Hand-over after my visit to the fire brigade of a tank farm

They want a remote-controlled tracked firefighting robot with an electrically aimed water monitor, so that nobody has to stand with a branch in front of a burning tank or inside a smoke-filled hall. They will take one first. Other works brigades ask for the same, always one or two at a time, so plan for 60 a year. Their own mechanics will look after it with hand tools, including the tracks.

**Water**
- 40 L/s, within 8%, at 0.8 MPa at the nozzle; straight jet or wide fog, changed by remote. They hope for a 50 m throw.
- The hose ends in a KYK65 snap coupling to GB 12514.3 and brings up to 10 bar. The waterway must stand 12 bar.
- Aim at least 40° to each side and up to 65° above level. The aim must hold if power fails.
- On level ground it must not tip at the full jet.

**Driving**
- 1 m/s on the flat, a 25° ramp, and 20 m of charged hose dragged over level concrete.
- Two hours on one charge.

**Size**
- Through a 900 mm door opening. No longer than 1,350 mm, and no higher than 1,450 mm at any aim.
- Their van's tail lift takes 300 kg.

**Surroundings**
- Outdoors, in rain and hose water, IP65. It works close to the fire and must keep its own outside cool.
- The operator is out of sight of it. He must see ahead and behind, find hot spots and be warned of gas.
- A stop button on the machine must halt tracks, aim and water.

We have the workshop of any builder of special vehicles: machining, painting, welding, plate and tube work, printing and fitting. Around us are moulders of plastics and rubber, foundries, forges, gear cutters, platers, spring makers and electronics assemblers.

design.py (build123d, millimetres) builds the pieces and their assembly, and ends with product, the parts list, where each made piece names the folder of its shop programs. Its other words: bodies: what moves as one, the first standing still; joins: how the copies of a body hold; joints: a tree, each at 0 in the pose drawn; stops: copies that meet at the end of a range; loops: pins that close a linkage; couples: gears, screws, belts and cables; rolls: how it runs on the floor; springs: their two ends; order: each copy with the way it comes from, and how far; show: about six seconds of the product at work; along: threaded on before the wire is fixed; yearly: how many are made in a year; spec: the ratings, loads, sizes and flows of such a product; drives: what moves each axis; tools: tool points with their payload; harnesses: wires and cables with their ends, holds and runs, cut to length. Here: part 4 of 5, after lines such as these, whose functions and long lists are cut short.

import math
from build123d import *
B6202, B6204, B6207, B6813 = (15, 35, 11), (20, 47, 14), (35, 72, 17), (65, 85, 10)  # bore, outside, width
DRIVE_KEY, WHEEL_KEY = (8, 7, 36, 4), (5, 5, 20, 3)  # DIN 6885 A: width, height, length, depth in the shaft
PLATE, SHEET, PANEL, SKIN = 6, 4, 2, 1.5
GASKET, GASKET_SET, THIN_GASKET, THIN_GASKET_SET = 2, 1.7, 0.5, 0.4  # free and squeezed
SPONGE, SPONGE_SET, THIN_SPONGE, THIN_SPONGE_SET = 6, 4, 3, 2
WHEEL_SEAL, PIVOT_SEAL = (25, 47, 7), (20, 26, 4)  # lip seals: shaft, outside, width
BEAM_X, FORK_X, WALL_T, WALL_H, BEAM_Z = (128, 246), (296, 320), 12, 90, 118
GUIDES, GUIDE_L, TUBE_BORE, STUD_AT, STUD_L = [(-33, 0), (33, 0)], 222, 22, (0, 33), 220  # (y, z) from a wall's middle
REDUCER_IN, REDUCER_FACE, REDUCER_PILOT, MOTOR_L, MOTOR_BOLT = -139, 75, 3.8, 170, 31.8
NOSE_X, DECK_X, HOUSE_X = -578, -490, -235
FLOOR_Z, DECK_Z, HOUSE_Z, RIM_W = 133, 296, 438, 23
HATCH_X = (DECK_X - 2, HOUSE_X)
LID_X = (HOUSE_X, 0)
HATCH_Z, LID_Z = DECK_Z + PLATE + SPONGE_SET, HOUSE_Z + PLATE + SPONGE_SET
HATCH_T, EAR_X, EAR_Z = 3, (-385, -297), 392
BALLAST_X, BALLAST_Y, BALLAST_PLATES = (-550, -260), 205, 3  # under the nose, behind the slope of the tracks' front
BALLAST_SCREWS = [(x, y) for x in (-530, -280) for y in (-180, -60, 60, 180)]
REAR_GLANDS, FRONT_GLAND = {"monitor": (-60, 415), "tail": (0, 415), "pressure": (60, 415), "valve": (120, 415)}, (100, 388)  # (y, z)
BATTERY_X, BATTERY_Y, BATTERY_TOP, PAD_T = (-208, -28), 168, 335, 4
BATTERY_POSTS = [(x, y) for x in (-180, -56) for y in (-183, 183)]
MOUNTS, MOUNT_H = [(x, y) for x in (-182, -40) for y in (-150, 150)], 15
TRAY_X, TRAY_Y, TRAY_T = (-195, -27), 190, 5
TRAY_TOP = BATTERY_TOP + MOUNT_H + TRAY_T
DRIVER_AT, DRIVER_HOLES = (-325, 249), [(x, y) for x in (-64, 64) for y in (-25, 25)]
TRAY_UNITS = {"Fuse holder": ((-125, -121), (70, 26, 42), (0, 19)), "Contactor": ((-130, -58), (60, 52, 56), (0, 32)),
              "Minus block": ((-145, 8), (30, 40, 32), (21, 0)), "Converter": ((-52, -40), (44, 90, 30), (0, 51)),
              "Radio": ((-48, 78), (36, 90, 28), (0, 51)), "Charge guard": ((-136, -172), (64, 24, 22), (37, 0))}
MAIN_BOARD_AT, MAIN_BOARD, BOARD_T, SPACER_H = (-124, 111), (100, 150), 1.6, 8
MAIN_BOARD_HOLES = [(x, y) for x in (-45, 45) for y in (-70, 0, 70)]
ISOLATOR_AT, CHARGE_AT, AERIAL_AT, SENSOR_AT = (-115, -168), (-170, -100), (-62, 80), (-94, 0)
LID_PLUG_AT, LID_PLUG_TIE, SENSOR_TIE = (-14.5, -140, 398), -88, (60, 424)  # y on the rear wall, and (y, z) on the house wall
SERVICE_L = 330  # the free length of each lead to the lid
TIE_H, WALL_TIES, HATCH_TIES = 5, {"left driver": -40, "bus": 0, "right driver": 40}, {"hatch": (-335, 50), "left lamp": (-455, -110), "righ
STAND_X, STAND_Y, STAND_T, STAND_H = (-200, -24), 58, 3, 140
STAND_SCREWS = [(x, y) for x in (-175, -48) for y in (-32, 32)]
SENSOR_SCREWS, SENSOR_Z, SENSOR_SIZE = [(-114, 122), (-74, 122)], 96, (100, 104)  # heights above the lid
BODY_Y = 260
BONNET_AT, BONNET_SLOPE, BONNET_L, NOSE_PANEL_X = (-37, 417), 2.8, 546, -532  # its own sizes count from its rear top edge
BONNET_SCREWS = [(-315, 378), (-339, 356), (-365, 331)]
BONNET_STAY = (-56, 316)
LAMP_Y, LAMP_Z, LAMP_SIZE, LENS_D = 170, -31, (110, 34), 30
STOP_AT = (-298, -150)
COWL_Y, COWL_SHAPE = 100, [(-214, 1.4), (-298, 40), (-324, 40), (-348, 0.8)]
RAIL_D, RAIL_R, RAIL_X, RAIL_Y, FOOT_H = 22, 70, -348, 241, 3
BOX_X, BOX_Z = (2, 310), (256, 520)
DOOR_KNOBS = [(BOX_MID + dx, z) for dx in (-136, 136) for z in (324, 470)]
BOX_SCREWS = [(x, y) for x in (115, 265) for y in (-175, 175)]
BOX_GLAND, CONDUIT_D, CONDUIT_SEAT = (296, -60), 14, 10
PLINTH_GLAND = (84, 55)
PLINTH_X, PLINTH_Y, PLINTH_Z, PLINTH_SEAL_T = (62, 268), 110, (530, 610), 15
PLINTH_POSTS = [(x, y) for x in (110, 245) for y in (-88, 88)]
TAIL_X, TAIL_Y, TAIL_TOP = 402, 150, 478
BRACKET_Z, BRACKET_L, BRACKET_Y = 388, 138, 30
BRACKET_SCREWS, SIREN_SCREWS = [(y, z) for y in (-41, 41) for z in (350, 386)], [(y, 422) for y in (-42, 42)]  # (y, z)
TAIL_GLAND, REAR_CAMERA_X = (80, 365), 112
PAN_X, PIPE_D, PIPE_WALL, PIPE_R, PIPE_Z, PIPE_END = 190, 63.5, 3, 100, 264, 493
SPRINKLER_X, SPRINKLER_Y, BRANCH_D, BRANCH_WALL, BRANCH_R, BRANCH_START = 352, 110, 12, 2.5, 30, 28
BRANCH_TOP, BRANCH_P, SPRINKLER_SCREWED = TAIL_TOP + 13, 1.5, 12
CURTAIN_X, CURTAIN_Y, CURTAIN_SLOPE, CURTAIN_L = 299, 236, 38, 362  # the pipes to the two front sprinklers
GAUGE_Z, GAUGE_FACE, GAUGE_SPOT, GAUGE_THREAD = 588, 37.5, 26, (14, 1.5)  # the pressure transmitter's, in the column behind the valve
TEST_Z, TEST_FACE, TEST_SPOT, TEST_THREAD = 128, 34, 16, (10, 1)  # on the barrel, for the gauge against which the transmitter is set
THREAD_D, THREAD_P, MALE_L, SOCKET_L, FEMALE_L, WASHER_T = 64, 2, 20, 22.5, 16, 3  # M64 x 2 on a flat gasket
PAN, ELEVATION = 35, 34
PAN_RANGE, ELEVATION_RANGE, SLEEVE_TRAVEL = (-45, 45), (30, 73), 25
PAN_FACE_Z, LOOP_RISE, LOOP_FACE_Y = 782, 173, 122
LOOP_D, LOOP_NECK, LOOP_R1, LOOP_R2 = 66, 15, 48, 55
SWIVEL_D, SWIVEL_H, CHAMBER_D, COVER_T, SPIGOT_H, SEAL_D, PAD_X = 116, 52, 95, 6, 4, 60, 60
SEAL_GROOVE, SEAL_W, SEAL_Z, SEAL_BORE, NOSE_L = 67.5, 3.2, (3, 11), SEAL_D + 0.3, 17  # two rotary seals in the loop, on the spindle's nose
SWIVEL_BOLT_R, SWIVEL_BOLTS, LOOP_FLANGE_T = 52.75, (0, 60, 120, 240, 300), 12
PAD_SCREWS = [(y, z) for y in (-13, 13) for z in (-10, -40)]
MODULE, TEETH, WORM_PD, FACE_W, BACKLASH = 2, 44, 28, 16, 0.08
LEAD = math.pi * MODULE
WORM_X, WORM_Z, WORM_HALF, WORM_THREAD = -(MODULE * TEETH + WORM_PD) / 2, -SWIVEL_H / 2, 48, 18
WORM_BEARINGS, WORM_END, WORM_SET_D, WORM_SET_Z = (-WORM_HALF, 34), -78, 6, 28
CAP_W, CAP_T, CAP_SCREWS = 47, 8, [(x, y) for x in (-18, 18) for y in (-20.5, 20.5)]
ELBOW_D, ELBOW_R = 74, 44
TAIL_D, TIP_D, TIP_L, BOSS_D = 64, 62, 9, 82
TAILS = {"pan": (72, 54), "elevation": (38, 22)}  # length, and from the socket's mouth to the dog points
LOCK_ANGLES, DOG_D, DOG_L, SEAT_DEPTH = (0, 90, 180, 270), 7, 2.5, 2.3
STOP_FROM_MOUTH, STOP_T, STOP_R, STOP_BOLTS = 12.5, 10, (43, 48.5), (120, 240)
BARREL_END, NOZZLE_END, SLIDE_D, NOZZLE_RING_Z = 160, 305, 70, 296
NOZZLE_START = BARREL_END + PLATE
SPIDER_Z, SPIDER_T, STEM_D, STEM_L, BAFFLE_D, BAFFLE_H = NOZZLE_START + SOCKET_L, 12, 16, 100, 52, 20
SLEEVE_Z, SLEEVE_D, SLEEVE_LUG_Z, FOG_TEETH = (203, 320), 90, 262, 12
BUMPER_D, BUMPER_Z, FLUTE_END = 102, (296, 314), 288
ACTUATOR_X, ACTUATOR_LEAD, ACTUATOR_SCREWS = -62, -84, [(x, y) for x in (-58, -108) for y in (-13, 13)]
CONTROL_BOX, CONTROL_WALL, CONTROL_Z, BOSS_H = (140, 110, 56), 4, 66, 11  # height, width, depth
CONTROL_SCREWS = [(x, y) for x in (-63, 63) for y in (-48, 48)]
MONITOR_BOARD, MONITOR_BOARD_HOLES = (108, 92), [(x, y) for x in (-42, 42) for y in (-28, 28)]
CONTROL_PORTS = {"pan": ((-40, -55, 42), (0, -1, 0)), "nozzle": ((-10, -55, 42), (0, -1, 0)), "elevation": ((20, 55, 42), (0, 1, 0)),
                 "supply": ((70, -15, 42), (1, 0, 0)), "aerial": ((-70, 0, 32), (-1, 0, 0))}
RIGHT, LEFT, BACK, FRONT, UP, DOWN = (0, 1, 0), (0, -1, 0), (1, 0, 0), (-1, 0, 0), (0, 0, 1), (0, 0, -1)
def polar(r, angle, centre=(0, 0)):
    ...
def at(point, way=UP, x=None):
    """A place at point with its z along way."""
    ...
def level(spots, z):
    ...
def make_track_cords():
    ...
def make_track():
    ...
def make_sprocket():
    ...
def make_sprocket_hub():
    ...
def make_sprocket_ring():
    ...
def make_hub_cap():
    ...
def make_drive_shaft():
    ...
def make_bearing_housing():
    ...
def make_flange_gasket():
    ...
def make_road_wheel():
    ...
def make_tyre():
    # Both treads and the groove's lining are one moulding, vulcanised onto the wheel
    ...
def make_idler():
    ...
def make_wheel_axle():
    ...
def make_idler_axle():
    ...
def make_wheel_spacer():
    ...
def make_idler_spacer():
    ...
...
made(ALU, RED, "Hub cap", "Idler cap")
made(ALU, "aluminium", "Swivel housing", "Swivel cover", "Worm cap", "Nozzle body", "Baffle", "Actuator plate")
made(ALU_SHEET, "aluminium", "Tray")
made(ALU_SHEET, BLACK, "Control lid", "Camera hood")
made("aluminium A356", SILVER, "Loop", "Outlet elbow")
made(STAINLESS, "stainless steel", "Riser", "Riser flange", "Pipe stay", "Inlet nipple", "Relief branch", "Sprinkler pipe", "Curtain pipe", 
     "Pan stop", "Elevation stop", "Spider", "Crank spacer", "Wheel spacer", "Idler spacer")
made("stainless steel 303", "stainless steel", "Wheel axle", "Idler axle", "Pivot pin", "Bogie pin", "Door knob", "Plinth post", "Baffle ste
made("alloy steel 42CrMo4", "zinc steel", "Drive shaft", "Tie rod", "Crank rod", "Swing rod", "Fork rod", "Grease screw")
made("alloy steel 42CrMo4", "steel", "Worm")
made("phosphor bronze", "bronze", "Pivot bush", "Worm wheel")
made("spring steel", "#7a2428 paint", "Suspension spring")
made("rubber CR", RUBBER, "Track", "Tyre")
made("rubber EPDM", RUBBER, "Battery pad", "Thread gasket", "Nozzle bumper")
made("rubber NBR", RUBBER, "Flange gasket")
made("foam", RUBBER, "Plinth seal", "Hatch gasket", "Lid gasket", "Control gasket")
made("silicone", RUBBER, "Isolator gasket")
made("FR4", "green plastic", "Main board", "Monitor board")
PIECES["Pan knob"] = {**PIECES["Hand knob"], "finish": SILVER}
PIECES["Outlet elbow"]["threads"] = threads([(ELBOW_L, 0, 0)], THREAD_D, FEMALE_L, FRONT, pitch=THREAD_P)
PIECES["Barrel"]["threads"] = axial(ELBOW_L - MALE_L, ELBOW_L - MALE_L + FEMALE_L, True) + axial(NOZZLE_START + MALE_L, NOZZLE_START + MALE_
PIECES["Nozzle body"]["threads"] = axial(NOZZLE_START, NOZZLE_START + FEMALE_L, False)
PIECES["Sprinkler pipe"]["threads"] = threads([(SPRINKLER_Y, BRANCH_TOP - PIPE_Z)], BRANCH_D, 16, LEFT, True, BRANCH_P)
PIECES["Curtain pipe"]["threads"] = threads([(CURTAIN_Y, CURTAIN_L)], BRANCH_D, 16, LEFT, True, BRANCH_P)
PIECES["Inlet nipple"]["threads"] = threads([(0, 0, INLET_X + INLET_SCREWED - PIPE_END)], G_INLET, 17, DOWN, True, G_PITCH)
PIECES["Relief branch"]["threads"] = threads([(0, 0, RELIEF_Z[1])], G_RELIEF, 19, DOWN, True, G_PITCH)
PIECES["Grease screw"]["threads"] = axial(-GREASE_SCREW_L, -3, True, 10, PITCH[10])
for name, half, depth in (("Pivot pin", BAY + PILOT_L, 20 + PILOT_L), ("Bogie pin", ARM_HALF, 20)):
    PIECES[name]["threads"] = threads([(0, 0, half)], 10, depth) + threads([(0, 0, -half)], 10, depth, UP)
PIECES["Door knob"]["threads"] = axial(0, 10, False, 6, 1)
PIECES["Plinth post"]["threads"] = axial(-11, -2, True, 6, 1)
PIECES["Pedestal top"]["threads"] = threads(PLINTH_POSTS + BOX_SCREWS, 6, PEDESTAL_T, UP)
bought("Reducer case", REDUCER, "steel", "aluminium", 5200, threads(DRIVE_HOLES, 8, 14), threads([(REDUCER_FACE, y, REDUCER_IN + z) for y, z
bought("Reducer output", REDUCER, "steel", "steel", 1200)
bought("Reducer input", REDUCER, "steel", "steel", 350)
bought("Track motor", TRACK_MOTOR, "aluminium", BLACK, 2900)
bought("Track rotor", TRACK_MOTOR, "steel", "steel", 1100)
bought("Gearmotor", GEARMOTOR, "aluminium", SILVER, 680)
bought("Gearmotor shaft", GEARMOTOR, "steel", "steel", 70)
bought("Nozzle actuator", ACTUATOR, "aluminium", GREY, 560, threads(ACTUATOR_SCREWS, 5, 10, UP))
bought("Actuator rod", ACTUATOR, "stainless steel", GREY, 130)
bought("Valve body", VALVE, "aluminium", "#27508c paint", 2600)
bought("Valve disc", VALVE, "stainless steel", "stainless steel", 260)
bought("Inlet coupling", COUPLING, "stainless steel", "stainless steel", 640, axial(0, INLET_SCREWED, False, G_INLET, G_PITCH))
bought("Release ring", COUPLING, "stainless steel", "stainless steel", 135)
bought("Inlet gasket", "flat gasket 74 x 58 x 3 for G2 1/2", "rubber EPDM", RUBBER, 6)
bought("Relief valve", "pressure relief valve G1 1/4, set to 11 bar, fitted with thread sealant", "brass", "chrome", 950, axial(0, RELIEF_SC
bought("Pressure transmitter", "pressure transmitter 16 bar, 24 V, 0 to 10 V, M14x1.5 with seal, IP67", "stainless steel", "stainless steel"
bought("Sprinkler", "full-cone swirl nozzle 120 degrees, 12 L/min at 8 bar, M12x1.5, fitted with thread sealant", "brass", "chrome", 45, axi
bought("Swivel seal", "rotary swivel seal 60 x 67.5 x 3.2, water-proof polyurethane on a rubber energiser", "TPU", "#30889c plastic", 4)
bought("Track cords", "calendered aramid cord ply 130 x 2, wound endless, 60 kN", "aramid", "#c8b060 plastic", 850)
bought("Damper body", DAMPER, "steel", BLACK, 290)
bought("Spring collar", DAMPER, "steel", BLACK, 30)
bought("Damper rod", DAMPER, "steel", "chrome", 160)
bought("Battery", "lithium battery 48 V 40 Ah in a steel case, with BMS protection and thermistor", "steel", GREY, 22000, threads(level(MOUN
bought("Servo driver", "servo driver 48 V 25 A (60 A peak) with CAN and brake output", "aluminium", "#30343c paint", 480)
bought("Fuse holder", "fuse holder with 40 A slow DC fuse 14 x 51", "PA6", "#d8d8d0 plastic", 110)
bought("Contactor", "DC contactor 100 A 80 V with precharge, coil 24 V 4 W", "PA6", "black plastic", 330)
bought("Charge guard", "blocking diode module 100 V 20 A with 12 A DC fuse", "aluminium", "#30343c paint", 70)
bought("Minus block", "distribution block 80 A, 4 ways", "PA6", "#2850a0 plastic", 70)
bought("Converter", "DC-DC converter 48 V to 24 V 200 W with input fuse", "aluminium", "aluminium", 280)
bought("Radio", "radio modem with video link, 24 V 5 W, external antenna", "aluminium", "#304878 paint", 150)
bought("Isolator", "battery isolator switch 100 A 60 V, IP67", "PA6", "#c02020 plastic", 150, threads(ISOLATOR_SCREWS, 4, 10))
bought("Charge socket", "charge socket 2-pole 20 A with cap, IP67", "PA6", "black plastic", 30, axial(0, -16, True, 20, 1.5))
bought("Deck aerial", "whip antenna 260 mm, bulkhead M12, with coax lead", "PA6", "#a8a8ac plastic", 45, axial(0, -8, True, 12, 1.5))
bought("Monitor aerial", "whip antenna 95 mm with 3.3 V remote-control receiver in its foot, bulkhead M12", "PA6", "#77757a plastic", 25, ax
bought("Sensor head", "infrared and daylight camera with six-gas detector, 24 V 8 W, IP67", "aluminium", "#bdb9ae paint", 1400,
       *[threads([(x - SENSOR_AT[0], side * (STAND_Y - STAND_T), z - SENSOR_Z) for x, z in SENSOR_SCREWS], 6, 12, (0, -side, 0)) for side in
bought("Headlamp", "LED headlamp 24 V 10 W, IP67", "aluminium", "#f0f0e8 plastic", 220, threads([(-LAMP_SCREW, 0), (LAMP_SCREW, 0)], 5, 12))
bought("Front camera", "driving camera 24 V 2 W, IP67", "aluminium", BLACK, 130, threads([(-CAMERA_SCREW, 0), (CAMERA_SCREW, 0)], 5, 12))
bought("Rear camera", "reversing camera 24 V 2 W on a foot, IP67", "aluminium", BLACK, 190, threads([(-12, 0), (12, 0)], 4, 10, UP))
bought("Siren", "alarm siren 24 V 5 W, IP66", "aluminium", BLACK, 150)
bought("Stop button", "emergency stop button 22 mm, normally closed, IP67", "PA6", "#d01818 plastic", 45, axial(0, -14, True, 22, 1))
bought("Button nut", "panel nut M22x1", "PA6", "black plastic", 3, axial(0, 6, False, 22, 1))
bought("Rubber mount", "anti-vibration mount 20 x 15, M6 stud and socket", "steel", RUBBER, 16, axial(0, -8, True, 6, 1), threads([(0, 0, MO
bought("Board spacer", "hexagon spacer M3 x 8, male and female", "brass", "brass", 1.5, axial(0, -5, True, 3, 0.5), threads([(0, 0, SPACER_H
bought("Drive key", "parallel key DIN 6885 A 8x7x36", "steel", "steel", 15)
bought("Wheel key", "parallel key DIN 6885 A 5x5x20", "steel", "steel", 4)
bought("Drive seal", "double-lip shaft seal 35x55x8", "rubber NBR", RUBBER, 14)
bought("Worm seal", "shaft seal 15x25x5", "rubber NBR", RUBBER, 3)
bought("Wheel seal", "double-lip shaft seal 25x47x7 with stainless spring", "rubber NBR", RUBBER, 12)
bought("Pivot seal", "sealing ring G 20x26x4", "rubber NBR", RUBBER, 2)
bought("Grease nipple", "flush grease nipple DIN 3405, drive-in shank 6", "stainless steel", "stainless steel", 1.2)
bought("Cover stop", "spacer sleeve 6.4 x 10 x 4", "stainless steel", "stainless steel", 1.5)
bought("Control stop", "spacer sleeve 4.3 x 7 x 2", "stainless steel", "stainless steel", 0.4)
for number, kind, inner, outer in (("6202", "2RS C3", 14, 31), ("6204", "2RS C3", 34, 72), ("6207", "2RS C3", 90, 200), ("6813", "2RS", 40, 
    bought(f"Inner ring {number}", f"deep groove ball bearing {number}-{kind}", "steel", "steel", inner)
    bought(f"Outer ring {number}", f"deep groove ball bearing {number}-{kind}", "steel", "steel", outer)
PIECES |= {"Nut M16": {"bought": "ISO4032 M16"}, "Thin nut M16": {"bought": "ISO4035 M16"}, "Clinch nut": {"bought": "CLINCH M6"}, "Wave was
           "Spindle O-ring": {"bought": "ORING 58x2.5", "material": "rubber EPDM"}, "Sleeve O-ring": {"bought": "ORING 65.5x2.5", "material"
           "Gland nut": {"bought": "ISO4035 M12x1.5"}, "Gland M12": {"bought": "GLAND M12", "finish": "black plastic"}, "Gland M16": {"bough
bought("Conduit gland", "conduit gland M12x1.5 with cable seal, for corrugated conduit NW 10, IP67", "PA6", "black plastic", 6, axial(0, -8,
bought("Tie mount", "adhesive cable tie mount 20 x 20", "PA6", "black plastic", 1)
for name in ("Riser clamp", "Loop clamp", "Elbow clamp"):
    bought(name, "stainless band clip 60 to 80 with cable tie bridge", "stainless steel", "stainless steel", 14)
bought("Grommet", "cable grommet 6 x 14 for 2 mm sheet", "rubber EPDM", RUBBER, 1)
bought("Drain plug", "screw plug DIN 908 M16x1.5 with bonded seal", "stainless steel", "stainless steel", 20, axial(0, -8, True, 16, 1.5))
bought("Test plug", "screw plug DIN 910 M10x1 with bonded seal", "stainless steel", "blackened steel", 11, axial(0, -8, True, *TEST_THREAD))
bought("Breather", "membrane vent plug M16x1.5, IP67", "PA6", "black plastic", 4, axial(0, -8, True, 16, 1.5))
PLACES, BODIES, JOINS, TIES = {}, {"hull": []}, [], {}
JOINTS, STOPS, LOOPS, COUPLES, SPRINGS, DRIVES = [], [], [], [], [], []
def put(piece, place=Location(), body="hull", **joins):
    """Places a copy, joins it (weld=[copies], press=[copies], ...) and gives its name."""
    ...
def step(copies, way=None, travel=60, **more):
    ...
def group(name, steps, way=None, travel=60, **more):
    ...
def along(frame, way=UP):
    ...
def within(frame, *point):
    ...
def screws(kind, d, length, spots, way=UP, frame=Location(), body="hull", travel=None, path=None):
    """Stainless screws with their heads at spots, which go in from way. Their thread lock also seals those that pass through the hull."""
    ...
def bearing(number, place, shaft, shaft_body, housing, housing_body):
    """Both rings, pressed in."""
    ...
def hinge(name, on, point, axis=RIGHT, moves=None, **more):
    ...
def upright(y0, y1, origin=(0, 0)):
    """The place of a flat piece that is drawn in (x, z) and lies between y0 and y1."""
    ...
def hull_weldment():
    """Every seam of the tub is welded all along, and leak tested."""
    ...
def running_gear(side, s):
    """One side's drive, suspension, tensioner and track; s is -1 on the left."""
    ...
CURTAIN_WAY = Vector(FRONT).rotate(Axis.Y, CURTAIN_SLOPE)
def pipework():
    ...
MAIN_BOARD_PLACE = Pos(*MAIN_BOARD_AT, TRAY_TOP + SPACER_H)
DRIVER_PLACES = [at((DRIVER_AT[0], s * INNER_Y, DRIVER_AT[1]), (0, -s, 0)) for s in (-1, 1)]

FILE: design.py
def electrics():
    steps = []
    for place in DRIVER_PLACES:
        way_in = [along(place) * 45, (-20, 0, 0), (0, 0, 130)]
        steps += step(put("Servo driver", place), path=way_in) + screws("Cap screw", 4, 10, level(DRIVER_HOLES, 4), frame=place, path=way_in)
    TIES.update({name: put("Tie mount", at((HOUSE_X + SHEET, y, DECK_Z + 24), BACK, UP), glue=["House wall-1"]) for name, y in WALL_TIES.items()})
    TIES.update({f"motor {n}": put("Tie mount", place * at((54, 0, 17 - MOTOR_L), BACK), glue=[f"Track motor-{n}"]) for n, place in enumerate(PLACES["Track motor"], 1)})
    TIES["sensor"] = put("Tie mount", at((HOUSE_X + SHEET, *SENSOR_TIE), BACK), glue=["House wall-1"])
    TIES["lid plug"] = put("Tie mount", at((-SHEET, LID_PLUG_TIE, LID_PLUG_AT[2]), FRONT), glue=["Belly-1"])
    steps += step([TIES[name] for name in (*WALL_TIES, "sensor")], BACK, 30) + step(TIES["lid plug"], FRONT, 30) + step([TIES["motor 1"], TIES["motor 2"]], UP, 120)
    steps += step(put("Battery pad", Pos(0, 0, FLOOR_Z + SHEET), glue=["Belly-1"]), UP, 320) + step(put("Battery"), UP, 320)
    steps += screws("Button screw", 8, 20, level(BATTERY_POSTS, BATTERY_TOP)) + step([put("Rubber mount", Pos(x, y, BATTERY_TOP)) for x, y in MOUNTS], UP, 130)
    tray = step(put("Tray", Pos(0, 0, TRAY_TOP - TRAY_T))) + step([put(name, Pos(*middle, TRAY_TOP)) for name, (middle, *_) in TRAY_UNITS.items()], UP)
    tray += screws("Cap screw", 4, 10, [p for name, (middle, *_) in TRAY_UNITS.items() for p in level(shifted(unit_screws(name), middle), TRAY_TOP + 4)])
    tray += step([put("Board spacer", MAIN_BOARD_PLACE * Pos(x, y, -SPACER_H)) for x, y in MAIN_BOARD_HOLES], UP) + step(put("Main board", MAIN_BOARD_PLACE), UP)
    tray += screws("Button screw", 3, 6, level(MAIN_BOARD_HOLES, BOARD_T), frame=MAIN_BOARD_PLACE)
    steps += group("tray", tray, UP, 120) + screws("Button screw", 6, 12, level(MOUNTS, TRAY_TOP))
    steps += step([put("Gland M16", at((0, y, z), BACK)) for y, z in REAR_GLANDS.values()], BACK, 20)
    return steps + step(put("Gland M16", at((HOUSE_X, *FRONT_GLAND), FRONT)), FRONT, 20)


def rear_body():
    box, top = put("Rear box"), BOX_Z[1]
    tail = put("Tail box", weld=[box])
    built = step(box)
    for s in (-1, 1):
        built += step([put("Clinch nut", at((x, s * (BODY_Y - 2 * PANEL), z), (0, -s, 0)), press=[box]) for x, z in DOOR_KNOBS], (0, -s, 0), 10)
    nuts = [put("Clinch nut", at((TAIL_X - PANEL, y, z), FRONT), press=[tail]) for y, z in BRACKET_SCREWS + SIREN_SCREWS]
    built += group("tail box", step(tail) + step(nuts, FRONT, 10), BACK)
    for s in (-1, 1):
        built += step(put("Tail side", upright(s * (TAIL_Y - PANEL), s * TAIL_Y), weld=[tail, box]), (0, s, 0))
    built += step(put("Conduit gland", Pos(*BOX_GLAND, top)), UP, 15) + step(put("Gland nut", at((*BOX_GLAND, top - PANEL), DOWN, RIGHT)), DOWN, 15)
    built += step(put("Grommet", at((TAIL_X - PANEL / 2, *TAIL_GLAND), BACK)), BACK, 10) + step(put("Grommet", Pos(*PLINTH_GLAND, top - PANEL / 2)), UP, 10)
    built += step(put("Camera hood"), BACK) + step(put("Siren", at((TAIL_X + PANEL, 0, SIREN_SCREWS[0][1]), BACK)), BACK)
    built += screws("Button screw", 6, 16, [(TAIL_X + PANEL + 4, y, z) for y, z in SIREN_SCREWS], BACK)
    bracket = Pos(TAIL_X, 0, BRACKET_Z)
    foot = put("Bracket foot", at((TAIL_X, 0, 0), BACK))
    camera = step(foot) + step(put("Camera bracket", bracket, weld=[foot]), BACK) + step(put("Rear camera", bracket * Pos(REAR_CAMERA_X, 0)), UP)
    camera += screws("Cap screw", 4, 10, [(REAR_CAMERA_X + dx, 0, -HATCH_T) for dx in (-12, 12)], DOWN, bracket)
    built += group("camera bracket", camera, DOWN, 160) + screws("Button screw", 6, 12, [(TAIL_X + SHEET, y, z) for y, z in BRACKET_SCREWS], BACK)
    steps = group("rear box", built, UP, 500) + screws("Button screw", 6, 12, level(BOX_SCREWS, top))
    steps += step([put("Sprinkler", Pos(SPRINKLER_X, y, BRANCH_TOP - SPRINKLER_SCREWED)) for y in (-SPRINKLER_Y, SPRINKLER_Y)], UP)
    steps += step([put("Sprinkler", at((CURTAIN_X, y, PIPE_Z), CURTAIN_WAY) * Pos(0, 0, CURTAIN_L - SPRINKLER_SCREWED)) for y in (-CURTAIN_Y, CURTAIN_Y)], CURTAIN_WAY)
    steps += step(put("Pressure transmitter", at((PAN_X, GAUGE_FACE, GAUGE_Z), RIGHT)), RIGHT, 20)
    steps += step([put("Plinth post", Pos(x, y, top)) for x, y in PLINTH_POSTS], UP) + step(put("Plinth seal", Pos(0, 0, top), glue=[box]), UP, 230)
    plinth = put("Plinth")
    built = step(plinth) + sum((step(put("Plinth side", upright(s * (PLINTH_Y - PANEL), s * PLINTH_Y), weld=[plinth]), (0, s, 0)) for s in (-1, 1)), [])
    return steps + group("plinth", built, UP, 220) + screws("Button screw", 6, 12, level(PLINTH_POSTS, PLINTH_Z[1]))


PANNED = Location((PAN_X, 0, PAN_FACE_Z), (0, 0, PAN))
NOZZLE = PANNED * Location((0, 0, LOOP_RISE), (0, ELEVATION - 90, 0))
CONTROL = PANNED * at((PAD_X + PLATE, 0, CONTROL_Z), BACK, DOWN)
SWIVELS = {"pan": PANNED * LOOP_ENDS[0], "elevation": PANNED * LOOP_ENDS[1]}
WORMS = {name: SWIVELS[name] * at((WORM_X, 0, WORM_Z), way) for name, way in (("pan", RIGHT), ("elevation", LEFT))}  # z toward the motor


def swivel(name, spindle_piece, spindle_body, knob_piece, ratio):
    """Housing, worm and motor ride on the loop; spindle and worm wheel belong to the link beside it."""
    frame, shaft, worm_body = SWIVELS[name], WORMS[name], f"{name} worm"
    tail, motor_way, knob_way = along(frame, DOWN), along(shaft), along(shaft, DOWN)
    housing, cover = put("Swivel housing", frame, "turret"), put("Swivel cover", frame * Pos(0, 0, -SWIVEL_H), "turret")
    tube, wheel = put(spindle_piece, frame, spindle_body), put("Worm wheel", frame * Pos(0, 0, WORM_Z), spindle_body)
    core = step(tube) + step(bearing("6813", frame * Pos(0, 0, -SPIGOT_H - B6813[2]), tube, spindle_body, housing, "turret"), tail, 130)
    core += step(put("Wheel key", frame * at((B6813[0] / 2 - WHEEL_KEY[3], 0, WHEEL_KEY_Z), BACK, UP), spindle_body), along(frame, BACK), 20) + step(wheel, tail, 120)
    core += step(bearing("6813", frame * Pos(0, 0, -SWIVEL_H), tube, spindle_body, cover, "turret"), tail, 90)
    core += step(put("Spindle O-ring", frame * Pos(0, 0, RING_FROM_TIP - SWIVEL_H - TAILS[name][0]), spindle_body), tail, 15)
    built = step(housing) + group(f"{name} spindle", core, tail, 80) + step(cover, tail, 90)
    flange = shaft * at((0, 0, WORM_HALF), DOWN, FRONT)
    worm, motor = put("Worm", shaft, worm_body), [put("Gearmotor", flange, "turret"), put("Gearmotor shaft", flange, worm_body)]
    built += step(worm, motor_way, 135, lead=LEAD, at=shaft.position)
    built += step(bearing("6202", shaft * Pos(0, 0, WORM_BEARINGS[1]), worm, worm_body, housing, "turret"), motor_way, 20)
    # The second bearing goes on before the motor, while an anvil still reaches the worm's end
    built += step(bearing("6202", shaft * Pos(0, 0, WORM_BEARINGS[0]), worm, worm_body, housing, "turret"), knob_way, 45) + step(motor, motor_way, 30)
    built += screws("Set screw", WORM_SET_D, 6, [(-9.5, 0, WORM_SET_Z)], FRONT, shaft, worm_body, 30) + screws("Button screw", 8, 12, GREASE_PORTS, FRONT, frame, "turret")
    end = shaft * at((0, 0, -WORM_HALF), DOWN)
    cap = put("Worm cap", end, "turret")
    built += step(cap, knob_way, 40) + screws("Cap screw", 4, 16, level(CAP_SCREWS, CAP_T), UP, end, "turret")
    built += screws("Cap screw", 4, 16, level(CAP_SCREWS, WORM_HALF + CAP_T), UP, shaft, "turret")
    built += step(put("Worm seal", end * Pos(0, 0, 2), "turret", press=[cap]), knob_way, 40)
    knob = shaft * at((0, 0, WORM_END + 21), DOWN)
    built += step(put(knob_piece, knob, worm_body), knob_way, 30) + screws("Set screw", 5, 6, [(13.5, 0, 5)], BACK, knob, worm_body)
    hinge(worm_body, "turret", shaft.position, along(frame, RIGHT))
    COUPLES.append({"follows": worm_body, "drive": name, "ratio": ratio, "between": [worm, wheel]})
    DRIVES.append({"joint": name, "by": motor, "rated": 60, "peak": 100, "speed": 8})
    # The seals are folded to a kidney, and opened in their grooves
    steps = step([put("Swivel seal", frame * Pos(0, 0, z + 0.1), "turret") for z in SEAL_Z], in_place="opened") + group(f"{name} swivel", built, tail, 30)
    steps += step(put(f"{name.capitalize()} stop", frame * Pos(0, 0, -SWIVEL_H - COVER_T - STOP_T), "turret"), tail, 90)
    for t, angles in ((0, [a for a in SWIVEL_BOLTS if a not in STOP_BOLTS]), (STOP_T, STOP_BOLTS)):
        steps += screws("Cap screw", 6, 70 + t, level([polar(SWIVEL_BOLT_R, a) for a in angles], -SWIVEL_H - COVER_T - t), DOWN, frame, "turret")
    return steps


def socket_fittings(name, body, ends):
    """The steps for a socket's stop screw, and those for its dog points."""
    *dogs, (spot, way, d) = socket_screws(name)
    stop = screws("Cap screw", d, 8, [Vector(spot) + Vector(way) * BOSS_D / 2], way, SWIVELS[name], body)
    STOPS.extend({"joint": name, "at": end, "between": [f"{name.capitalize()} stop-1", *stop[0]["put"]]} for end in ends)
    return stop, sum((screws("Dog screw", d, 10, [Vector(spot) + Vector(way) * (TAIL_D / 2 - SEAT_DEPTH + 10)], way, SWIVELS[name], body) for spot, way, d in dogs), [])


def gasket(mouth, body):
    """The flat gasket in the socket whose mouth is there."""
    return step(put("Thread gasket", mouth * Pos(0, 0, -SOCKET_L), body), along(mouth), 30)


def nozzle():
    jet, rear, under = along(NOZZLE), along(NOZZLE, DOWN), along(NOZZLE, FRONT)
    built = step(put("Nozzle body", NOZZLE, "nozzle")) + step(put("Sleeve O-ring", NOZZLE * Pos(0, 0, NOZZLE_RING_Z), "nozzle"), jet, 20)
    built += step(put("Spider", NOZZLE * Pos(0, 0, SPIDER_Z), "nozzle"), rear, 40)
    head = NOZZLE * Pos(0, 0, SPIDER_Z + SPIDER_T + STEM_L)
    built += step(put("Baffle stem", head * Pos(0, 0, -STEM_L / 2), "nozzle"), jet, 130) + screws("Button screw", 6, 20, [(0, 0, SPIDER_Z)], DOWN, NOZZLE, "nozzle")
    built += step(put("Baffle", head, "nozzle"), jet) + screws("Button screw", 6, 30, [(0, 0, BAFFLE_H)], UP, head, "nozzle")
    sleeve = put("Nozzle sleeve", NOZZLE, "sleeve")
    built += group("sleeve", step(sleeve) + step(put("Nozzle bumper", NOZZLE * Pos(0, 0, BUMPER_Z[0]), "sleeve", glue=[sleeve]), jet), jet, 130)
    built += gasket(NOZZLE * at((0, 0, NOZZLE_START), DOWN), "nozzle")
    actuator = [put(piece, NOZZLE * Pos(0, 0, NOZZLE_START), body) for piece, body in (("Nozzle actuator", "nozzle"), ("Actuator rod", "sleeve"))]
    carrier = step(put("Actuator plate", NOZZLE * Pos(0, 0, BARREL_END), "nozzle")) + step(actuator, jet)
    carrier += screws("Button screw", 5, 12, level(ACTUATOR_SCREWS, BARREL_END), DOWN, NOZZLE, "nozzle")
    built += group("nozzle actuator", carrier, under, 100) + step(put("Barrel", NOZZLE, "nozzle"), rear, 40)
    built += step(put("Test plug", NOZZLE * at((TEST_FACE, 0, TEST_Z), BACK), "nozzle"), -under, 20)
    JOINTS.append({"name": "sleeve", "type": "slide", "on": "nozzle", "moves": "sleeve", "at": within(NOZZLE, 0, 0, SLEEVE_LUG_Z), "axis": jet, "range": [0, SLEEVE_TRAVEL]})
    DRIVES.append({"joint": "sleeve", "by": actuator, "rated": 400, "peak": 600, "speed": 6})
    return built + screws("Button screw", 6, 30, [(-SLEEVE_D / 2 - 24, 0, SLEEVE_LUG_Z)], FRONT, NOZZLE, "sleeve")


def control_box():
    deep = CONTROL_BOX[2]
    built = step(put("Control box", CONTROL, "turret")) + step(put("Monitor board", CONTROL * Pos(0, 0, BOSS_H), "turret"), along(CONTROL))
    built += screws("Button screw", 3, 6, level(MONITOR_BOARD_HOLES, BOSS_H + BOARD_T), UP, CONTROL, "turret")
    for name, (spot, way) in CONTROL_PORTS.items():
        built += step(put({"aerial": "Monitor aerial", "supply": "Conduit gland"}.get(name, "Gland M12"), CONTROL * at(spot, way), "turret"), along(CONTROL, way), 15)
    built += step(put("Control plate", PANNED * at((PAD_X, 0, 0), BACK), "turret"), along(CONTROL, DOWN))
    built += screws("Button screw", 4, 12, level(CONTROL_SCREWS, -PLATE), DOWN, CONTROL, "turret")
    fitting = group("control box", built, along(CONTROL)) + screws("Button screw", 5, 12, [(PAD_X + PLATE, y, z) for y, z in PAD_SCREWS], BACK, PANNED, "turret")
    sponge = put("Control gasket", CONTROL * Pos(0, 0, deep), "turret")
    closing = step(sponge, along(CONTROL))
    closing += step([put("Control stop", CONTROL * Pos(x, y, deep), "turret", glue=[sponge]) for x, y in CONTROL_SCREWS], along(CONTROL))
    closing += step(put("Control lid", CONTROL * Pos(0, 0, deep + THIN_SPONGE_SET), "turret"), along(CONTROL))
    return fitting, closing + screws("Button screw", 4, 12, level(CONTROL_SCREWS, deep + THIN_SPONGE_SET + HATCH_T), UP, CONTROL, "turret")


def monitor():
    pan, elevation = [a - PAN for a in PAN_RANGE], [a - ELEVATION for a in ELEVATION_RANGE]
    hinge("pan", "hull", PANNED.position, UP, "turret", range=pan)
    hinge("elevation", "turret", SWIVELS["elevation"].position, along(PANNED, RIGHT), "nozzle", range=elevation)
    elbow, (fitting, closing) = NOZZLE * at((0, 0, 0), FRONT, UP), control_box()
    built = step(put("Loop", PANNED, "turret")) + swivel("pan", "Pan spindle", "hull", "Pan knob", -TEETH) + swivel("elevation", "Spindle", "nozzle", "Hand knob", TEETH)
    (pan_stop, pan_dogs), (elevation_stop, elevation_dogs) = socket_fittings("pan", "hull", pan), socket_fittings("elevation", "nozzle", elevation)
    outlet = step(put("Outlet elbow", elbow, "nozzle")) + gasket(elbow * ELBOW_ENDS[1], "nozzle") + elevation_stop
    built += group("outlet elbow", outlet, along(PANNED, LEFT), 50) + elevation_dogs + group("nozzle", nozzle(), along(NOZZLE), 40)
    built += screws("Set screw", 5, 5, [Vector(BARREL_LOCK) + Vector(UP) * ELBOW_D / 2], UP, elbow, "nozzle")
    TIES["pan"] = put("Loop clamp", PANNED * Pos(0, LOOP_R1 + 6, LOOP_NECK + LOOP_R1 + LOOP_D / 2), "turret", clamp=["Loop-1"])
    TIES["nozzle"] = put("Elbow clamp", NOZZLE * Rot(0, 0, -65) * at((0, -ELBOW_D / 2, ELBOW_R + 5), LEFT), "nozzle", clamp=["Outlet elbow-1"])
    built += step([TIES["pan"], TIES["nozzle"]], in_place="opened") + fitting
    return pan_stop + group("monitor", built, UP, 90) + pan_dogs + closing


LID_TOP = LID_Z + SHEET


def cover_gasket(piece, span, z, travel):
    """Its stop sleeves are bonded into their holes with silicone, so that none drops into the hull."""
    sponge = put(piece, Pos(0, 0, z))
    return step(sponge, UP, travel) + step([put("Cover stop", Pos(x, y, z), glue=[sponge]) for x, y in rim_screws(*span)], UP, travel)


def covers():
    hatch = put("Hatch", Pos(0, 0, HATCH_Z))
    built = step(hatch)
    for s in (-1, 1):
        built += step([put("Clinch nut", at((x, s * (BODY_Y - SKIN - HATCH_T), z), (0, -s, 0)), press=[hatch]) for x, z in BONNET_SCREWS], (0, -s, 0), 10)
    steps = cover_gasket("Hatch gasket", HATCH_X, DECK_Z + PLATE, 160) + group("hatch", built, path=[(0, 0, 10), (-40, 0, 0), (0, 0, 150)])
    steps += screws("Button screw", 6, 16, level(rim_screws(*HATCH_X), HATCH_Z + HATCH_T))
    TIES.update({name: put("Tie mount", Pos(*p, HATCH_Z + HATCH_T), glue=[hatch]) for name, p in HATCH_TIES.items()})
    steps += step([TIES[name] for name in HATCH_TIES], UP)
    lid = step(put("Lid", Pos(0, 0, LID_Z))) + step(put("Isolator gasket", Pos(*ISOLATOR_AT, LID_Z - GASKET)), DOWN)
    lid += step(put("Isolator", Pos(*ISOLATOR_AT, LID_Z - GASKET_SET)), DOWN)
    lid += screws("Button screw", 4, 12, level(shifted(ISOLATOR_SCREWS, ISOLATOR_AT), LID_TOP))
    lid += step([put(piece, Pos(*p, LID_TOP)) for piece, p in (("Charge socket", CHARGE_AT), ("Deck aerial", AERIAL_AT), ("Gland M16", SENSOR_AT))], UP)
    base = put("Sensor base", Pos(0, 0, LID_TOP))
    cheeks = [put("Sensor cheek", upright(s * (STAND_Y - STAND_T), s * STAND_Y, (0, LID_TOP)), weld=[base]) for s in (-1, 1)]
    lid += group("sensor stand", step(base) + step(cheeks, UP), UP) + screws("Button screw", 4, 8, level(STAND_SCREWS, LID_TOP + STAND_T))
    lid += step(put("Sensor head", Pos(*SENSOR_AT, LID_TOP + SENSOR_Z)), UP)
    for s in (-1, 1):
        lid += screws("Button screw", 6, 12, [(x, s * STAND_Y, LID_TOP + z) for x, z in SENSOR_SCREWS], (0, s, 0))
    steps += cover_gasket("Lid gasket", LID_X, HOUSE_Z + PLATE, 100) + group("lid", lid, UP, 100) + screws("Button screw", 6, 16, level(rim_screws(*LID_X), LID_TOP))

    shell, above, below = put("Bonnet", BONNET), along(BONNET), along(BONNET, DOWN)
    built = step(shell) + step(put("Nose panel", BONNET, weld=[shell]), below, 100)
    cowl = put("Cowl", BONNET, weld=[shell])
    built += step([put("Cowl side", BONNET * upright(s * (COWL_Y - SKIN), s * COWL_Y), weld=[cowl, shell]) for s in (-1, 1)], above) + step(cowl, above)
    for s in (-1, 1):  # the trims are spot welded
        built += step([put(f"{name} trim", BONNET * upright(s * BODY_Y, s * (BODY_Y + PANEL)), weld=[shell]) for name in ("Arrow", "Chevron", "Flank")], (0, s, 0))
    for k, feet in enumerate((RAIL_FEET[:2], RAIL_FEET[2:]), 1):
        built += step(put("Rail strip", BONNET * Pos(*feet[0], -SKIN), weld=[shell]), below, 130)
        rail = put("Rail", BONNET * at((*feet[0], FOOT_H), LEFT))
        built += group(f"rail {k}", step(rail) + step([put("Rail foot", BONNET * Pos(x, y), weld=[rail]) for x, y in feet], below), above)
    built += screws("Button screw", 8, 16, level(RAIL_FEET, -SKIN - SHEET), DOWN, BONNET)
    for piece, y, pitch in (("Headlamp", -LAMP_Y, LAMP_SCREW), ("Headlamp", LAMP_Y, LAMP_SCREW), ("Front camera", 0, CAMERA_SCREW)):
        place = BONNET * at((NOSE_PANEL_X + SKIN, y, LAMP_Z), FRONT)
        built += step(put(piece, place), along(place, DOWN), 80) + screws("Button screw", 5, 10, [(-pitch, 0, SKIN), (pitch, 0, SKIN)], frame=place)
    built += step(put("Stop button", BONNET * Pos(*STOP_AT)), above) + step(put("Button nut", BONNET * at((*STOP_AT, -SKIN), DOWN)), below)
    steps += group("bonnet", built, path=[(0, 0, 60), (-150, 0, 0), (0, 0, 150)])
    for s in (-1, 1):
        steps += screws("Button screw", 6, 12, [(x, s * (BODY_Y + PANEL), z) for x, z in BONNET_SCREWS] + [(BONNET_STAY[0], s * BODY_Y, BONNET_STAY[1])], (0, s, 0))

    for side, s in (("left", -1), ("right", 1)):
        door, out = put("Door", upright(s * (BODY_Y - PANEL), s * BODY_Y)), (0, s, 0)
        trims = [put(f"{name} door trim", upright(s * BODY_Y, s * (BODY_Y + HATCH_T)), weld=[door]) for name in ("Upper", "Lower")]
        steps += screws("Set screw", 6, 16, [(x, s * (BODY_Y + 8), z) for x, z in DOOR_KNOBS], out) + group(f"{side} door", step(door) + step(trims, out), out)
        for piece, y in (("Wave washer", BODY_Y), ("Door knob", BODY_Y + 0.5)):
            steps += step([put(piece, at((x, s * y, z), out)) for x, z in DOOR_KNOBS], out)
    return steps


def ballast():
    """Plates under the nose. The first robot's weighing tells how many it keeps."""
    levels = [FLOOR_Z - WALL_T * (k + 2) for k in range(BALLAST_PLATES)]
    steps = sum((step(put("Ballast plate", Pos(0, 0, z)), DOWN) for z in levels), [])
    return steps + screws("Button screw", 8, 45, level(BALLAST_SCREWS, levels[-1]), DOWN)


ORDER = hull_weldment() + running_gear("left", -1) + running_gear("right", 1) + pipework() + electrics() + rear_body() + monitor() + covers() + ballast()
for size in ("M10x30", "M5x16"):
    PIECES[f"Countersunk screw {size}, thread lock"]["finish"] = RED  # the heads are painted like their caps
PIECES["Button screw M6x14, thread lock"]["finish"] = BLACK  # and these like their rear plate


# ================================================================ wiring
# Sockets of the two boards, J1 onward: family, nets by pin, and place on the board
MAIN_SOCKETS = {"supply": ("JST VH", ["+24V_IN", "GND"], (33, -61)),
                "coil": ("Micro-Fit", ["STOP", "COIL"], (-33, -61)),
                "nose": ("Micro-Fit", ["+24V_LAMPS", "+24V_LAMPS", "+24V_STOP", "+24V_NOSE", "GND", "LAMP_L", "LAMP_R", "STOP", "VIDEO_F", None], (-28, -11)),
                "drivers": ("JST XH", ["CANH", "CANL", "GND"], (-35, -46)),
                "monitor": ("Micro-Fit", ["+24V_MON", "GND", "CANH", "CANL"], (38, -45)),
                "valve": ("JST XH", ["+24V_VALVE", "GND", "OPEN", "SHUT", "VALVE_POS"], (33, 26)),
                "tail": ("Micro-Fit", ["+24V_TAIL", "+24V_TAIL", "GND", "SIREN", "VIDEO_R", "GND"], (33, -14)),
                "radio": ("JST XH", ["+24V", "GND", "RADIO_TX", "RADIO_RX", "VIDEO_F", "VIDEO_R", "VIDEO_S"], (31, 48)),
                "sensor": ("JST XH", ["+24V_HEAD", "GND", "CANH", "CANL", "VIDEO_S", "GND"], (-16, -62)),
                "pressure": ("JST XH", ["+24V_GAUGE", "GND", "PRESSURE", "GND"], (33, 8))}
MONITOR_SOCKETS = {"supply": ("Micro-Fit", ["+24V_IN", "GND", "CANH", "CANL"], (41, -12)),
                   **{name: ("JST XH", [f"{net}_A", f"{net}_B", "+3V3", f"{net}_POS", "GND"], place)
                      for name, net, place in (("pan", "PAN", (-36, -17)), ("nozzle", "FOG", (-14, -17)), ("elevation", "LIFT", (26, 17)))},
                   "aerial": ("JST XH", ["+3V3", "GND", "REMOTE"], (-38, 0))}

# 48 V, 40 A: battery - fuse 40 A - isolator - contactor - two servo drivers, each with its motor's phases, encoder and brake. The return is the minus block.
# Charge, 10 A: socket - blocking diode and 12 A fuse - battery, so that the socket's pins are dead.
# 24 V, 8 A: converter, fed ahead of the contactor - main board. A 4 A fuse feeds controller and radio, and each cable that leaves the hull has its own
#            self-resetting fuse: lamps, front camera, stop loop, siren and rear camera, sensor head, pressure transmitter, valve.
#            The stop relay feeds the valve and, by a 5 A fuse, the monitor board, whose three bridges drive pan, elevation and nozzle and read their positions.
# 3.3 V, 1 A: a regulator on each board; on the main board it also feeds the tilt sensor.
# The stop button lies in series with the coils of contactor and stop relay. It cuts all six drives: the tracks' brakes fall in, the worms hold the aim, and the valve shuts.
# The four leads to the lid lie in service loops. The lid lifts by 250, or is laid forward on the bonnet, and they are unplugged in plain view:
#            the isolator's plug, the charge lead at its guard, the aerial at the radio, and the sensor cable, which is tied off short of the board.
# CAN runs from the right driver through the left one and the main board to the monitor board, with a stub to the sensor head. Both ends are terminated.
HARNESSES = []
GLANDS = {name: f"Gland M16-{k}" for k, name in enumerate([*REAR_GLANDS, "nose", "sensor"], 1)}
HULL_OPEN = GLANDS["nose"]  # the last step before the hull is wired
BY_REACH = "each lead reaches only its own socket"
COLOURS = ["red", "black", "white", "blue", "yellow", "grey", "violet"]


def end(copy, by, point, out, frame=Location(), row=None, **more):
    return {"on": copy, "by": by, "at": within(frame, *point), "out": along(frame, out), **({"row": along(frame, row)} if row else {}), **more}


def main_socket(name, **more):
    return {"board": "Main board-1", "ref": f"J{list(MAIN_SOCKETS).index(name) + 1}", **more}


def monitor_socket(name):
    return {"board": "Monitor board-1", "ref": f"J{list(MONITOR_SOCKETS).index(name) + 1}", "fitted_in_place": True, "keyed": BY_REACH}


def place_of(copy):
    piece, number = copy.rsplit("-", 1)
    return PLACES[piece][int(number) - 1]


def through(copy, z=8):
    """The hold of a gland, grommet or clip."""
    return {"by": copy, "at": within(place_of(copy), 0, 0, z), "along": along(place_of(copy))}


def tied(name, d, way=BACK):
    """A tie round a bundle of diameter d, on a tie mount or band clip."""
    copy = TIES[name]
    return {"tie": copy, "at": within(place_of(copy), 0, 0, TIE_H + d / 2), "along": along(place_of(copy), way)}


def harness(name, after, ends, holds, *runs, **cores):
    HARNESSES.append({"name": name, "after": after, "ends": ends, "holds": holds, "runs": list(runs), **cores})


def sleeved(*via):
    """A run in adhesive-lined shrink tube, on which a gland can seal."""
    return {"via": list(via), "cover": "shrink"}


def straight(nets, amps, size="AWG22", a="a", b="b"):
    """Wires from each pin to the pin of the same number."""
    return [[net, f"{a}.{k}", f"{b}.{k}", f"{size} {colour}", amps] for k, (net, colour) in enumerate(zip(nets, COLOURS), 1)]


def cable(kind, d, nets, amps, a="a", b="b"):
    """A cable wired likewise; its first two cores carry the current."""
    return [{"kind": kind, "d": d, "from": a, "to": b, "cores": [[net, str(k), str(k), colour, amps if k < 3 else 0.05] for k, (net, colour) in enumerate(zip(nets, COLOURS), 1)]}]


def port(copy, name="in", **more):
    kind, point, out, *row = PORTS[copy.rsplit("-", 1)[0]][name]
    return end(copy, kind, point, out, place_of(copy), *row, **more)


def lead(name, a, b, *via, cover=None, **cores):
    """A short lead inside the hull, from end to end."""
    harness(name, HULL_OPEN, {"a": a, "b": b}, {}, {"via": ["a", *via, "b"], **({"cover": cover} if cover else {})}, **cores)


def power_wiring():
    heavy, medium, light = "6 mm2 silicone", "1.5 mm2 silicone", "1 mm2 silicone"
    pair = lambda net, size, amps: [[net, "a.1", "plus.1", f"{size} red", amps], ["0V", "a.2", "minus.1", f"{size} black", amps]]
    harness("Battery lead", HULL_OPEN, {"a": port("Battery-1", "power"), "plus": port("Fuse holder-1"), "minus": port("Minus block-1")}, {},
            ["a", 80, (-198, -108, 388), "plus"], ["a", 175, (-204, -75, 412), (-200, -30, 400), "minus"], wires=pair("BAT+", heavy, 40))
    # Both of the isolator's wires part at one shrouded two-pole plug, so that nothing live comes away with the lid
    half = lambda way, mate: {"by": "SB50", "at": LID_PLUG_AT, "out": way, "row": UP, "mates": f"{mate}.plug"}
    poles = [[net, f"{name}.1", f"plug.{k}", f"{heavy} red", 40] for k, (net, name) in enumerate((("FUSED+", "fused"), ("+48V", "switched")), 1)]
    harness("Isolator feed", HULL_OPEN, {"plug": half(RIGHT, "Isolator lead"), "fused": port("Fuse holder-1", "out"), "switched": port("Contactor-1")}, {"tie": tied("lid plug", 11)},
            ["plug", 20, "tie"], ["tie", 145, (-42, -70, 400), (-56, -105, 388), "fused"], ["tie", 105, (-45, -62, 408), "switched"], wires=poles)
    harness("Isolator lead", HULL_OPEN, {"plug": half(LEFT, "Isolator feed"), "fused": port("Isolator-1"), "switched": port("Isolator-1", "out")}, {},
            ["plug", SERVICE_L, (-14, -204, 360), (-32, -206, 305), (-50, -205, 380), "fused"],
            ["plug", SERVICE_L, (-16, -196, 360), (-16, -178, 305), (-18, -160, 355), (-42, -157, 395), "switched"], wires=poles)
    harness("Converter feed", HULL_OPEN, {"a": port("Converter-1"), "plus": port("Contactor-1", "converter"), "minus": port("Minus block-1", "converter")}, {},
            ["a", 115, (-66, -56, 426), "plus"], ["a", 120, (-66, -24, 426), (-100, -4, 390), "minus"], wires=pair("+48V", heavy, 4))
    lead("Board supply", main_socket("supply"), port("Converter-1", "out"), 95, (-70, 22, 404), wires=straight(MAIN_SOCKETS["supply"][1], 6.5, light))
    lead("Charge lead", port("Charge guard-1", keyed="it has pins, and the battery's has sockets"), port("Charge socket-1"),
         SERVICE_L, (-165, -200, 405), (-195, -204, 355), (-220, -195, 405), (-195, -140, 415), wires=straight(["CHARGE+", "CHARGE-"], 10, medium))
    lead("Guard lead", port("Battery-1", "charge"), port("Charge guard-1", "battery"), 115, (-212, -155, 385), wires=straight(["CELLS+", "CHARGE-"], 10, medium))
    for n, side, s, to_plus, to_minus, to_phases, to_encoder in ((1, "left", -1, 110, 110, 130, 130), (2, "right", 1, 150, 100, 110, 150)):
        driver, motor, title = f"Servo driver-{n}", f"Track motor-{n}", side.capitalize()
        harness(f"{title} driver supply", HULL_OPEN, {"a": port(driver, "supply"), "plus": port("Contactor-1", side), "minus": port("Minus block-1", side)},
                {"tie": tied(f"{side} driver", 9)}, ["a", 180, (-265, s * 105, 256), (-226, s * 55, 275), "tie"], ["tie", to_plus, "plus"], ["tie", to_minus, "minus"],
                wires=pair("DRIVE+", heavy, 20))
        lead(f"{title} motor phases", port(motor, "phases"), port(driver, "phases"), to_phases, cover="sleeve", wires=straight("UVW", 20, "2.5 mm2 silicone"))
        lead(f"{title} encoder and brake", port(motor, "encoder"), port(driver, "encoder"), to_encoder,
             cables=cable("6x0.25 screened cable", 6, ["BRAKE+", "BRAKE-", "+5V", "ENC_0V", "DATA+", "DATA-"], 0.5))


def signal_wiring():
    nets = {name: row[1] for name, row in MAIN_SOCKETS.items()}
    can = lambda n, name: port(f"Servo driver-{n}", name, keyed="both CAN sockets are wired alike")
    threaded = lambda name: main_socket(name, fitted_in_place=True)
    harness("Driver bus", HULL_OPEN, {"a": main_socket("drivers"), "b": can(1, "bus")}, {"tie": tied("bus", 4)},
            {"via": ["a", 180, (-190, 50, 402), (-218, 10, 385), "tie", 235, (-250, -25, 284), (-300, -110, 270), "b"], "cover": "twisted"}, wires=straight(nets["drivers"], 0.05))
    harness("Driver link", HULL_OPEN, {"a": can(1, "link"), "b": can(2, "link")}, {"left": tied("motor 1", 4), "right": tied("motor 2", 4)},
            {"via": ["a", 120, "left", 152, "right", 120, "b"], "cover": "twisted"}, wires=straight(nets["drivers"], 0.05))
    lead("Contactor coil", main_socket("coil"), port("Contactor-1", "coil"), 100, wires=straight(nets["coil"], 0.2))
    lead("Radio link", main_socket("radio"), port("Radio-1", "link"), 110, (-70, 132, 410), wires=straight(nets["radio"], 0.2, "AWG24"))
    lead("Aerial lead", port("Deck aerial-1"), port("Radio-1", "aerial"), SERVICE_L, (-55, 130, 432), (-75, 185, 432), (-100, 130, 434), (-80, 60, 434),
         cables=[{"kind": "coax", "d": 1.8, "from": "a", "to": "b"}])
    harness("Sensor cable", HULL_OPEN, {"a": threaded("sensor"), "b": port("Sensor head-1")}, {"tie": tied("sensor", 6), "gland": through(GLANDS["sensor"]) | {"after": "@lid"}},
            ["a", 175, (-185, 15, 424), "tie", SERVICE_L + 60, (-205, 175, 428), (-140, 175, 428), (-120, 60, 416), "gland", 89, "b"],
            cables=cable("6x0.25 screened cable", 6, nets["sensor"], 0.4))
    harness("Valve cable", HULL_OPEN, {"a": threaded("valve"), "b": port("Valve body-1")}, {"gland": through(GLANDS["valve"])},
            ["a", 135, "gland", 125, "b"], cables=cable("5x0.34 cable", 5.6, nets["valve"], 0.7))
    harness("Pressure cable", "Pressure transmitter-1", {"a": threaded("pressure"), "b": port("Pressure transmitter-1")},
            {"gland": through(GLANDS["pressure"]), "grommet": through("Grommet-2", 0)},
            ["a", 155, (-70, 96, 418), "gland", 150, "grommet", 115, "b"], cables=cable("4x0.34 cable", 5.2, nets["pressure"], 0.05))
    harness("Tail loom", "@rear box", {"a": threaded("tail"), "siren": port("Siren-1", fitted_in_place=True), "camera": port("Rear camera-1", fitted_in_place=True)},
            {"gland": through(GLANDS["tail"]), "tie": tied("tail", 6), "grommet": through("Grommet-1", 0)},
            sleeved("a", 175, (-70, 40, 428), "gland", 195, "tie", 225, "grommet"), sleeved("grommet", 85, "siren"), sleeved("grommet", 145, "camera"),
            wires=[[nets["tail"][pin - 1], f"a.{pin}", to, f"AWG20 {colour}", 0.2]
                   for pin, to, colour in ((1, "siren.1", "red"), (4, "siren.2", "blue"), (2, "camera.1", "red"), (3, "camera.2", "black"), (5, "camera.3", "yellow"), (6, "camera.4", "black"))])
    harness("Nose loom", TIES["nose"], {"a": threaded("nose"), "left": port("Headlamp-1", keyed=BY_REACH), "right": port("Headlamp-2", keyed=BY_REACH),
                                        "camera": port("Front camera-1"), "stop": port("Stop button-1")},
            {"gland": through(GLANDS["nose"]), "first": tied("hatch", 7), "second": tied("nose", 7), "third": tied("left lamp", 5, RIGHT), "fourth": tied("right lamp", 4, RIGHT)},
            sleeved("a", 115, (-178, 100, 408), "gland", 145, "first", 90, "second", 160, "camera"), sleeved("second", 140, "third", 150, "left"),
            sleeved("second", 140, "fourth", 150, "right"), sleeved("third", 195, "stop"),
            wires=[[nets["nose"][pin - 1], f"a.{pin}", to, f"AWG20 PTFE {colour}", 0.5]
                   for pin, to, colour in ((1, "left.1", "red"), (6, "left.2", "blue"), (2, "right.1", "red"), (7, "right.2", "violet"), (3, "stop.1", "red"), (8, "stop.2", "orange"),
                                           (4, "camera.1", "red"), (5, "camera.2", "black"), (9, "camera.3", "yellow"))])


def monitor_wiring():
    glands = {name: through(f"Gland M12-{k}") for k, name in enumerate(list(CONTROL_PORTS)[:3], 1)} | {"supply": through("Conduit gland-2", CONDUIT_SEAT + 4)}
    turret = lambda *point: within(PANNED, *point)
    stripped = lambda name: {**through(glands[name]["by"], -12), "by": "strip", "body": "turret"}

    def motor_cable(name, motor, amps, holds, *via):
        harness(f"{name.capitalize()} motor cable", "@control box", {"a": monitor_socket(name), "strip": stripped(name), "b": motor}, {"gland": glands[name], **holds},
                ["a", 38, "strip", 20, "gland", *via, "b"], wires=straight(MONITOR_SOCKETS[name][1], amps, b="strip"),
                cables=cable("5x0.34 robot cable", 5.2, MONITOR_SOCKETS[name][1], amps, a="strip"))

    motor_cable("pan", end("Gearmotor-1", "lead", (WORM_X, 110, WORM_Z + 21.5), UP, PANNED), 1.7, {"tie": tied("pan", 5.4)},
                240, turret(70, -95, 112), turret(45, -10, 112), "tie", 170, turret(-62, 85, 70))
    motor_cable("elevation", end("Gearmotor-2", "lead", (-WORM_X, LOOP_FACE_Y + WORM_Z + 23, 15), RIGHT, PANNED), 1.7, {}, 155, turret(90, 150, 32))
    motor_cable("nozzle", port("Nozzle actuator-1"), 0.5,
                {"tie": tied("nozzle", 5.4, RIGHT)}, 260, turret(75, -110, 85), "tie", 135)
    nets = MAIN_SOCKETS["monitor"][1]
    harness("Monitor cable", "@monitor", {"a": main_socket("monitor", fitted_in_place=True), "strip": stripped("supply"), "b": monitor_socket("supply")},
            {"hull": through(GLANDS["monitor"]), "tie": tied("monitor", 6), "box": through("Conduit gland-1", CONDUIT_SEAT + 4), "gland": glands["supply"]},
            ["a", 225, (-85, 20, 428), (-50, -50, 428), "hull", 200, "tie", 240, (285, -55, 420), "box"],
            {"via": ["box", 300, (262, -35, 670), "gland"], "cover": "conduit 10"}, ["gland", 26, "strip", 26, "b"],
            cables=cable("4x0.5 robot cable", 5.7, nets, 3.9, b="strip"), wires=straight(["+24V_MON>+24V_IN", *nets[1:]], 3.9, "0.5 mm2", a="strip"))
    harness("Receiver lead", "@control box", {"a": monitor_socket("aerial"), "b": port("Monitor aerial-1")}, {},
            ["a", 32, "b"], wires=straight(MONITOR_SOCKETS["aerial"][1], 0.05, "AWG26"))


power_wiring()
signal_wiring()
monitor_wiring()


def copies(piece, shape):
    return [place * shape for place in PLACES[piece]]


if __name__ == "__main__":
    assembly = Compound(children=[
        *copies("Belly", make_belly()),  # Belly
        *copies("Hull side", make_hull_side()),  # Hull side
        *copies("House wall", make_house_wall()),  # House wall
        *copies("Battery post", make_battery_post()),  # Battery post
        *copies("Cross tube", make_cross_tube()),  # Cross tube
        *copies("Stay pad", make_stay_pad()),  # Stay pad
        *copies("Hatch rim", make_hatch_rim()),  # Hatch rim
        *copies("Lid rim", make_lid_rim()),  # Lid rim
        *copies("Thrust wall", make_thrust_wall()),  # Thrust wall
        *copies("Beam wall", make_beam_wall()),  # Beam wall
        *copies("Bonnet stay", make_bonnet_stay()),  # Bonnet stay
        *copies("Eye plate", make_eye_plate()),  # Eye plate
        *copies("Skid", make_skid()),  # Skid
        *copies("Ballast bar", make_ballast_bar()),  # Ballast bar
        *copies("Drain plug", make_drain_plug()),  # Drain plug
        *copies("Breather", make_breather()),  # Breather
        *copies("Track cords", make_track_cords()),  # Track cords
        *copies("Track", make_track()),  # Track
        *copies("Bearing housing", make_bearing_housing()),  # Bearing housing
        *copies("Drive shaft", make_drive_shaft()),  # Drive shaft
        *copies("Inner ring 6207", make_inner_ring(*B6207, deep=5)),  # Inner ring 6207
        *copies("Outer ring 6207", make_outer_ring(*B6207, deep=5)),  # Outer ring 6207
        *copies("Drive seal", make_lip_seal(35, 55, 8)),  # Drive seal
        *copies("Drive key", make_key(*DRIVE_KEY)),  # Drive key
        *copies("Flange gasket", make_flange_gasket()),  # Flange gasket
        *copies("Reducer case", make_reducer_case()),  # Reducer case
        *copies("Reducer output", make_reducer_output()),  # Reducer output
        *copies("Reducer input", make_reducer_input()),  # Reducer input
        *copies("Track motor", make_track_motor()),  # Track motor
        *copies("Track rotor", make_track_rotor()),  # Track rotor
        *copies("Button screw M8x30, thread lock", make_button_screw(8, 30)),  # Button screw M8x30, thread lock
        *copies("Cap screw M6x20, thread lock", make_cap_screw(6, 20)),  # Cap screw M6x20, thread lock
        *copies("Sprocket", make_sprocket()),  # Sprocket
        *copies("Sprocket hub", make_sprocket_hub()),  # Sprocket hub
        *copies("Sprocket ring", make_sprocket_ring()),  # Sprocket ring
        *copies("Button screw M6x30, thread lock", make_button_screw(6, 30)),  # Button screw M6x30, thread lock
        *copies("Hub cap", make_hub_cap()),  # Hub cap
        *copies("Countersunk screw M10x30, thread lock", make_countersunk_screw(10, 30)),  # Countersunk screw M10x30, thread lock
        *copies("Pivot pin", make_pivot_pin()),  # Pivot pin
        *copies("Tie rod", make_tie_rod()),  # Tie rod
        *copies("Flange screw M6x16, thread lock", make_flange_screw(6, 16)),  # Flange screw M6x16, thread lock
        *copies("Button screw M10x20, thread lock", make_button_screw(10, 20)),  # Button screw M10x20, thread lock
        *copies("Button screw M6x16, thread lock", make_button_screw(6, 16)),  # Button screw M6x16, thread lock
        *copies("Crank rod", make_crank_rod()),  # Crank rod
        *copies("Swing rod", make_swing_rod()),  # Swing rod
        *copies("Pivot tube", make_pivot_tube()),  # Pivot tube
        *copies("Crank plate", make_crank_plate()),  # Crank plate
        *copies("Pivot bush", make_pivot_bush()),  # Pivot bush
        *copies("Pivot seal", make_sealing_ring(*PIVOT_SEAL)),  # Pivot seal
        *copies("Grease screw", make_grease_screw()),  # Grease screw
        *copies("Grease nipple", make_grease_nipple()),  # Grease nipple
        *copies("Wheel seal", make_lip_seal(*WHEEL_SEAL)),  # Wheel seal
        *copies("Road wheel", make_road_wheel()),  # Road wheel
        *copies("Wheel axle", make_wheel_axle()),  # Wheel axle
        *copies("Tyre", make_tyre()),  # Tyre
        *copies("Wheel spacer", make_wheel_spacer()),  # Wheel spacer
        *copies("Inner ring 6204", make_inner_ring(*B6204)),  # Inner ring 6204
        *copies("Outer ring 6204", make_outer_ring(*B6204)),  # Outer ring 6204
        *copies("Button screw M8x20, thread lock", make_button_screw(8, 20)),  # Button screw M8x20, thread lock
        *copies("Suspension spring", make_suspension_spring()),  # Suspension spring
        *copies("Damper body", make_damper_body()),  # Damper body
        *copies("Damper rod", make_damper_rod()),  # Damper rod
        *copies("Spring collar", make_spring_collar()),  # Spring collar
        *copies("Crank spacer", make_crank_spacer()),  # Crank spacer
        *copies("Bogie tube", make_bogie_tube()),  # Bogie tube
        *copies("Bogie bridge", make_bogie_bridge()),  # Bogie bridge
        *copies("Bogie hanger", make_bogie_hanger()),  # Bogie hanger
        *copies("Bogie plate", make_bogie_plate()),  # Bogie plate
        *copies("Button screw M6x12, thread lock", make_button_screw(6, 12)),  # Button screw M6x12, thread lock
        *copies("Bogie pin", make_bogie_pin()),  # Bogie pin
        *copies("Swing plate", make_swing_plate()),  # Swing plate
        *copies("Slide rail", make_slide_rail()),  # Slide rail
        *copies("Fork wall", make_fork_wall()),  # Fork wall
        *copies("Guide tube", make_guide_tube()),  # Guide tube
        *copies("Stud M16x220, thread lock", make_stud(16, STUD_L)),  # Stud M16x220, thread lock
        *copies("Nut M16", make_nut(16, 24, 14.8)),  # Nut M16
        *copies("Thin nut M16", make_nut(16, 24, 8)),  # Thin nut M16
        *copies("Fork plate", make_fork_plate()),  # Fork plate
        *copies("Fork rod", make_fork_rod()),  # Fork rod
        *copies("Idler", make_idler()),  # Idler
        *copies("Idler axle", make_idler_axle()),  # Idler axle
        *copies("Idler spacer", make_idler_spacer()),  # Idler spacer
        *copies("Idler cap", make_idler_cap()),  # Idler cap
        *copies("Countersunk screw M5x16, thread lock", make_countersunk_screw(5, 16)),  # Countersunk screw M5x16, thread lock
        *copies("Side plate", make_side_plate()),  # Side plate
        *copies("Rear plate", make_rear_plate()),  # Rear plate
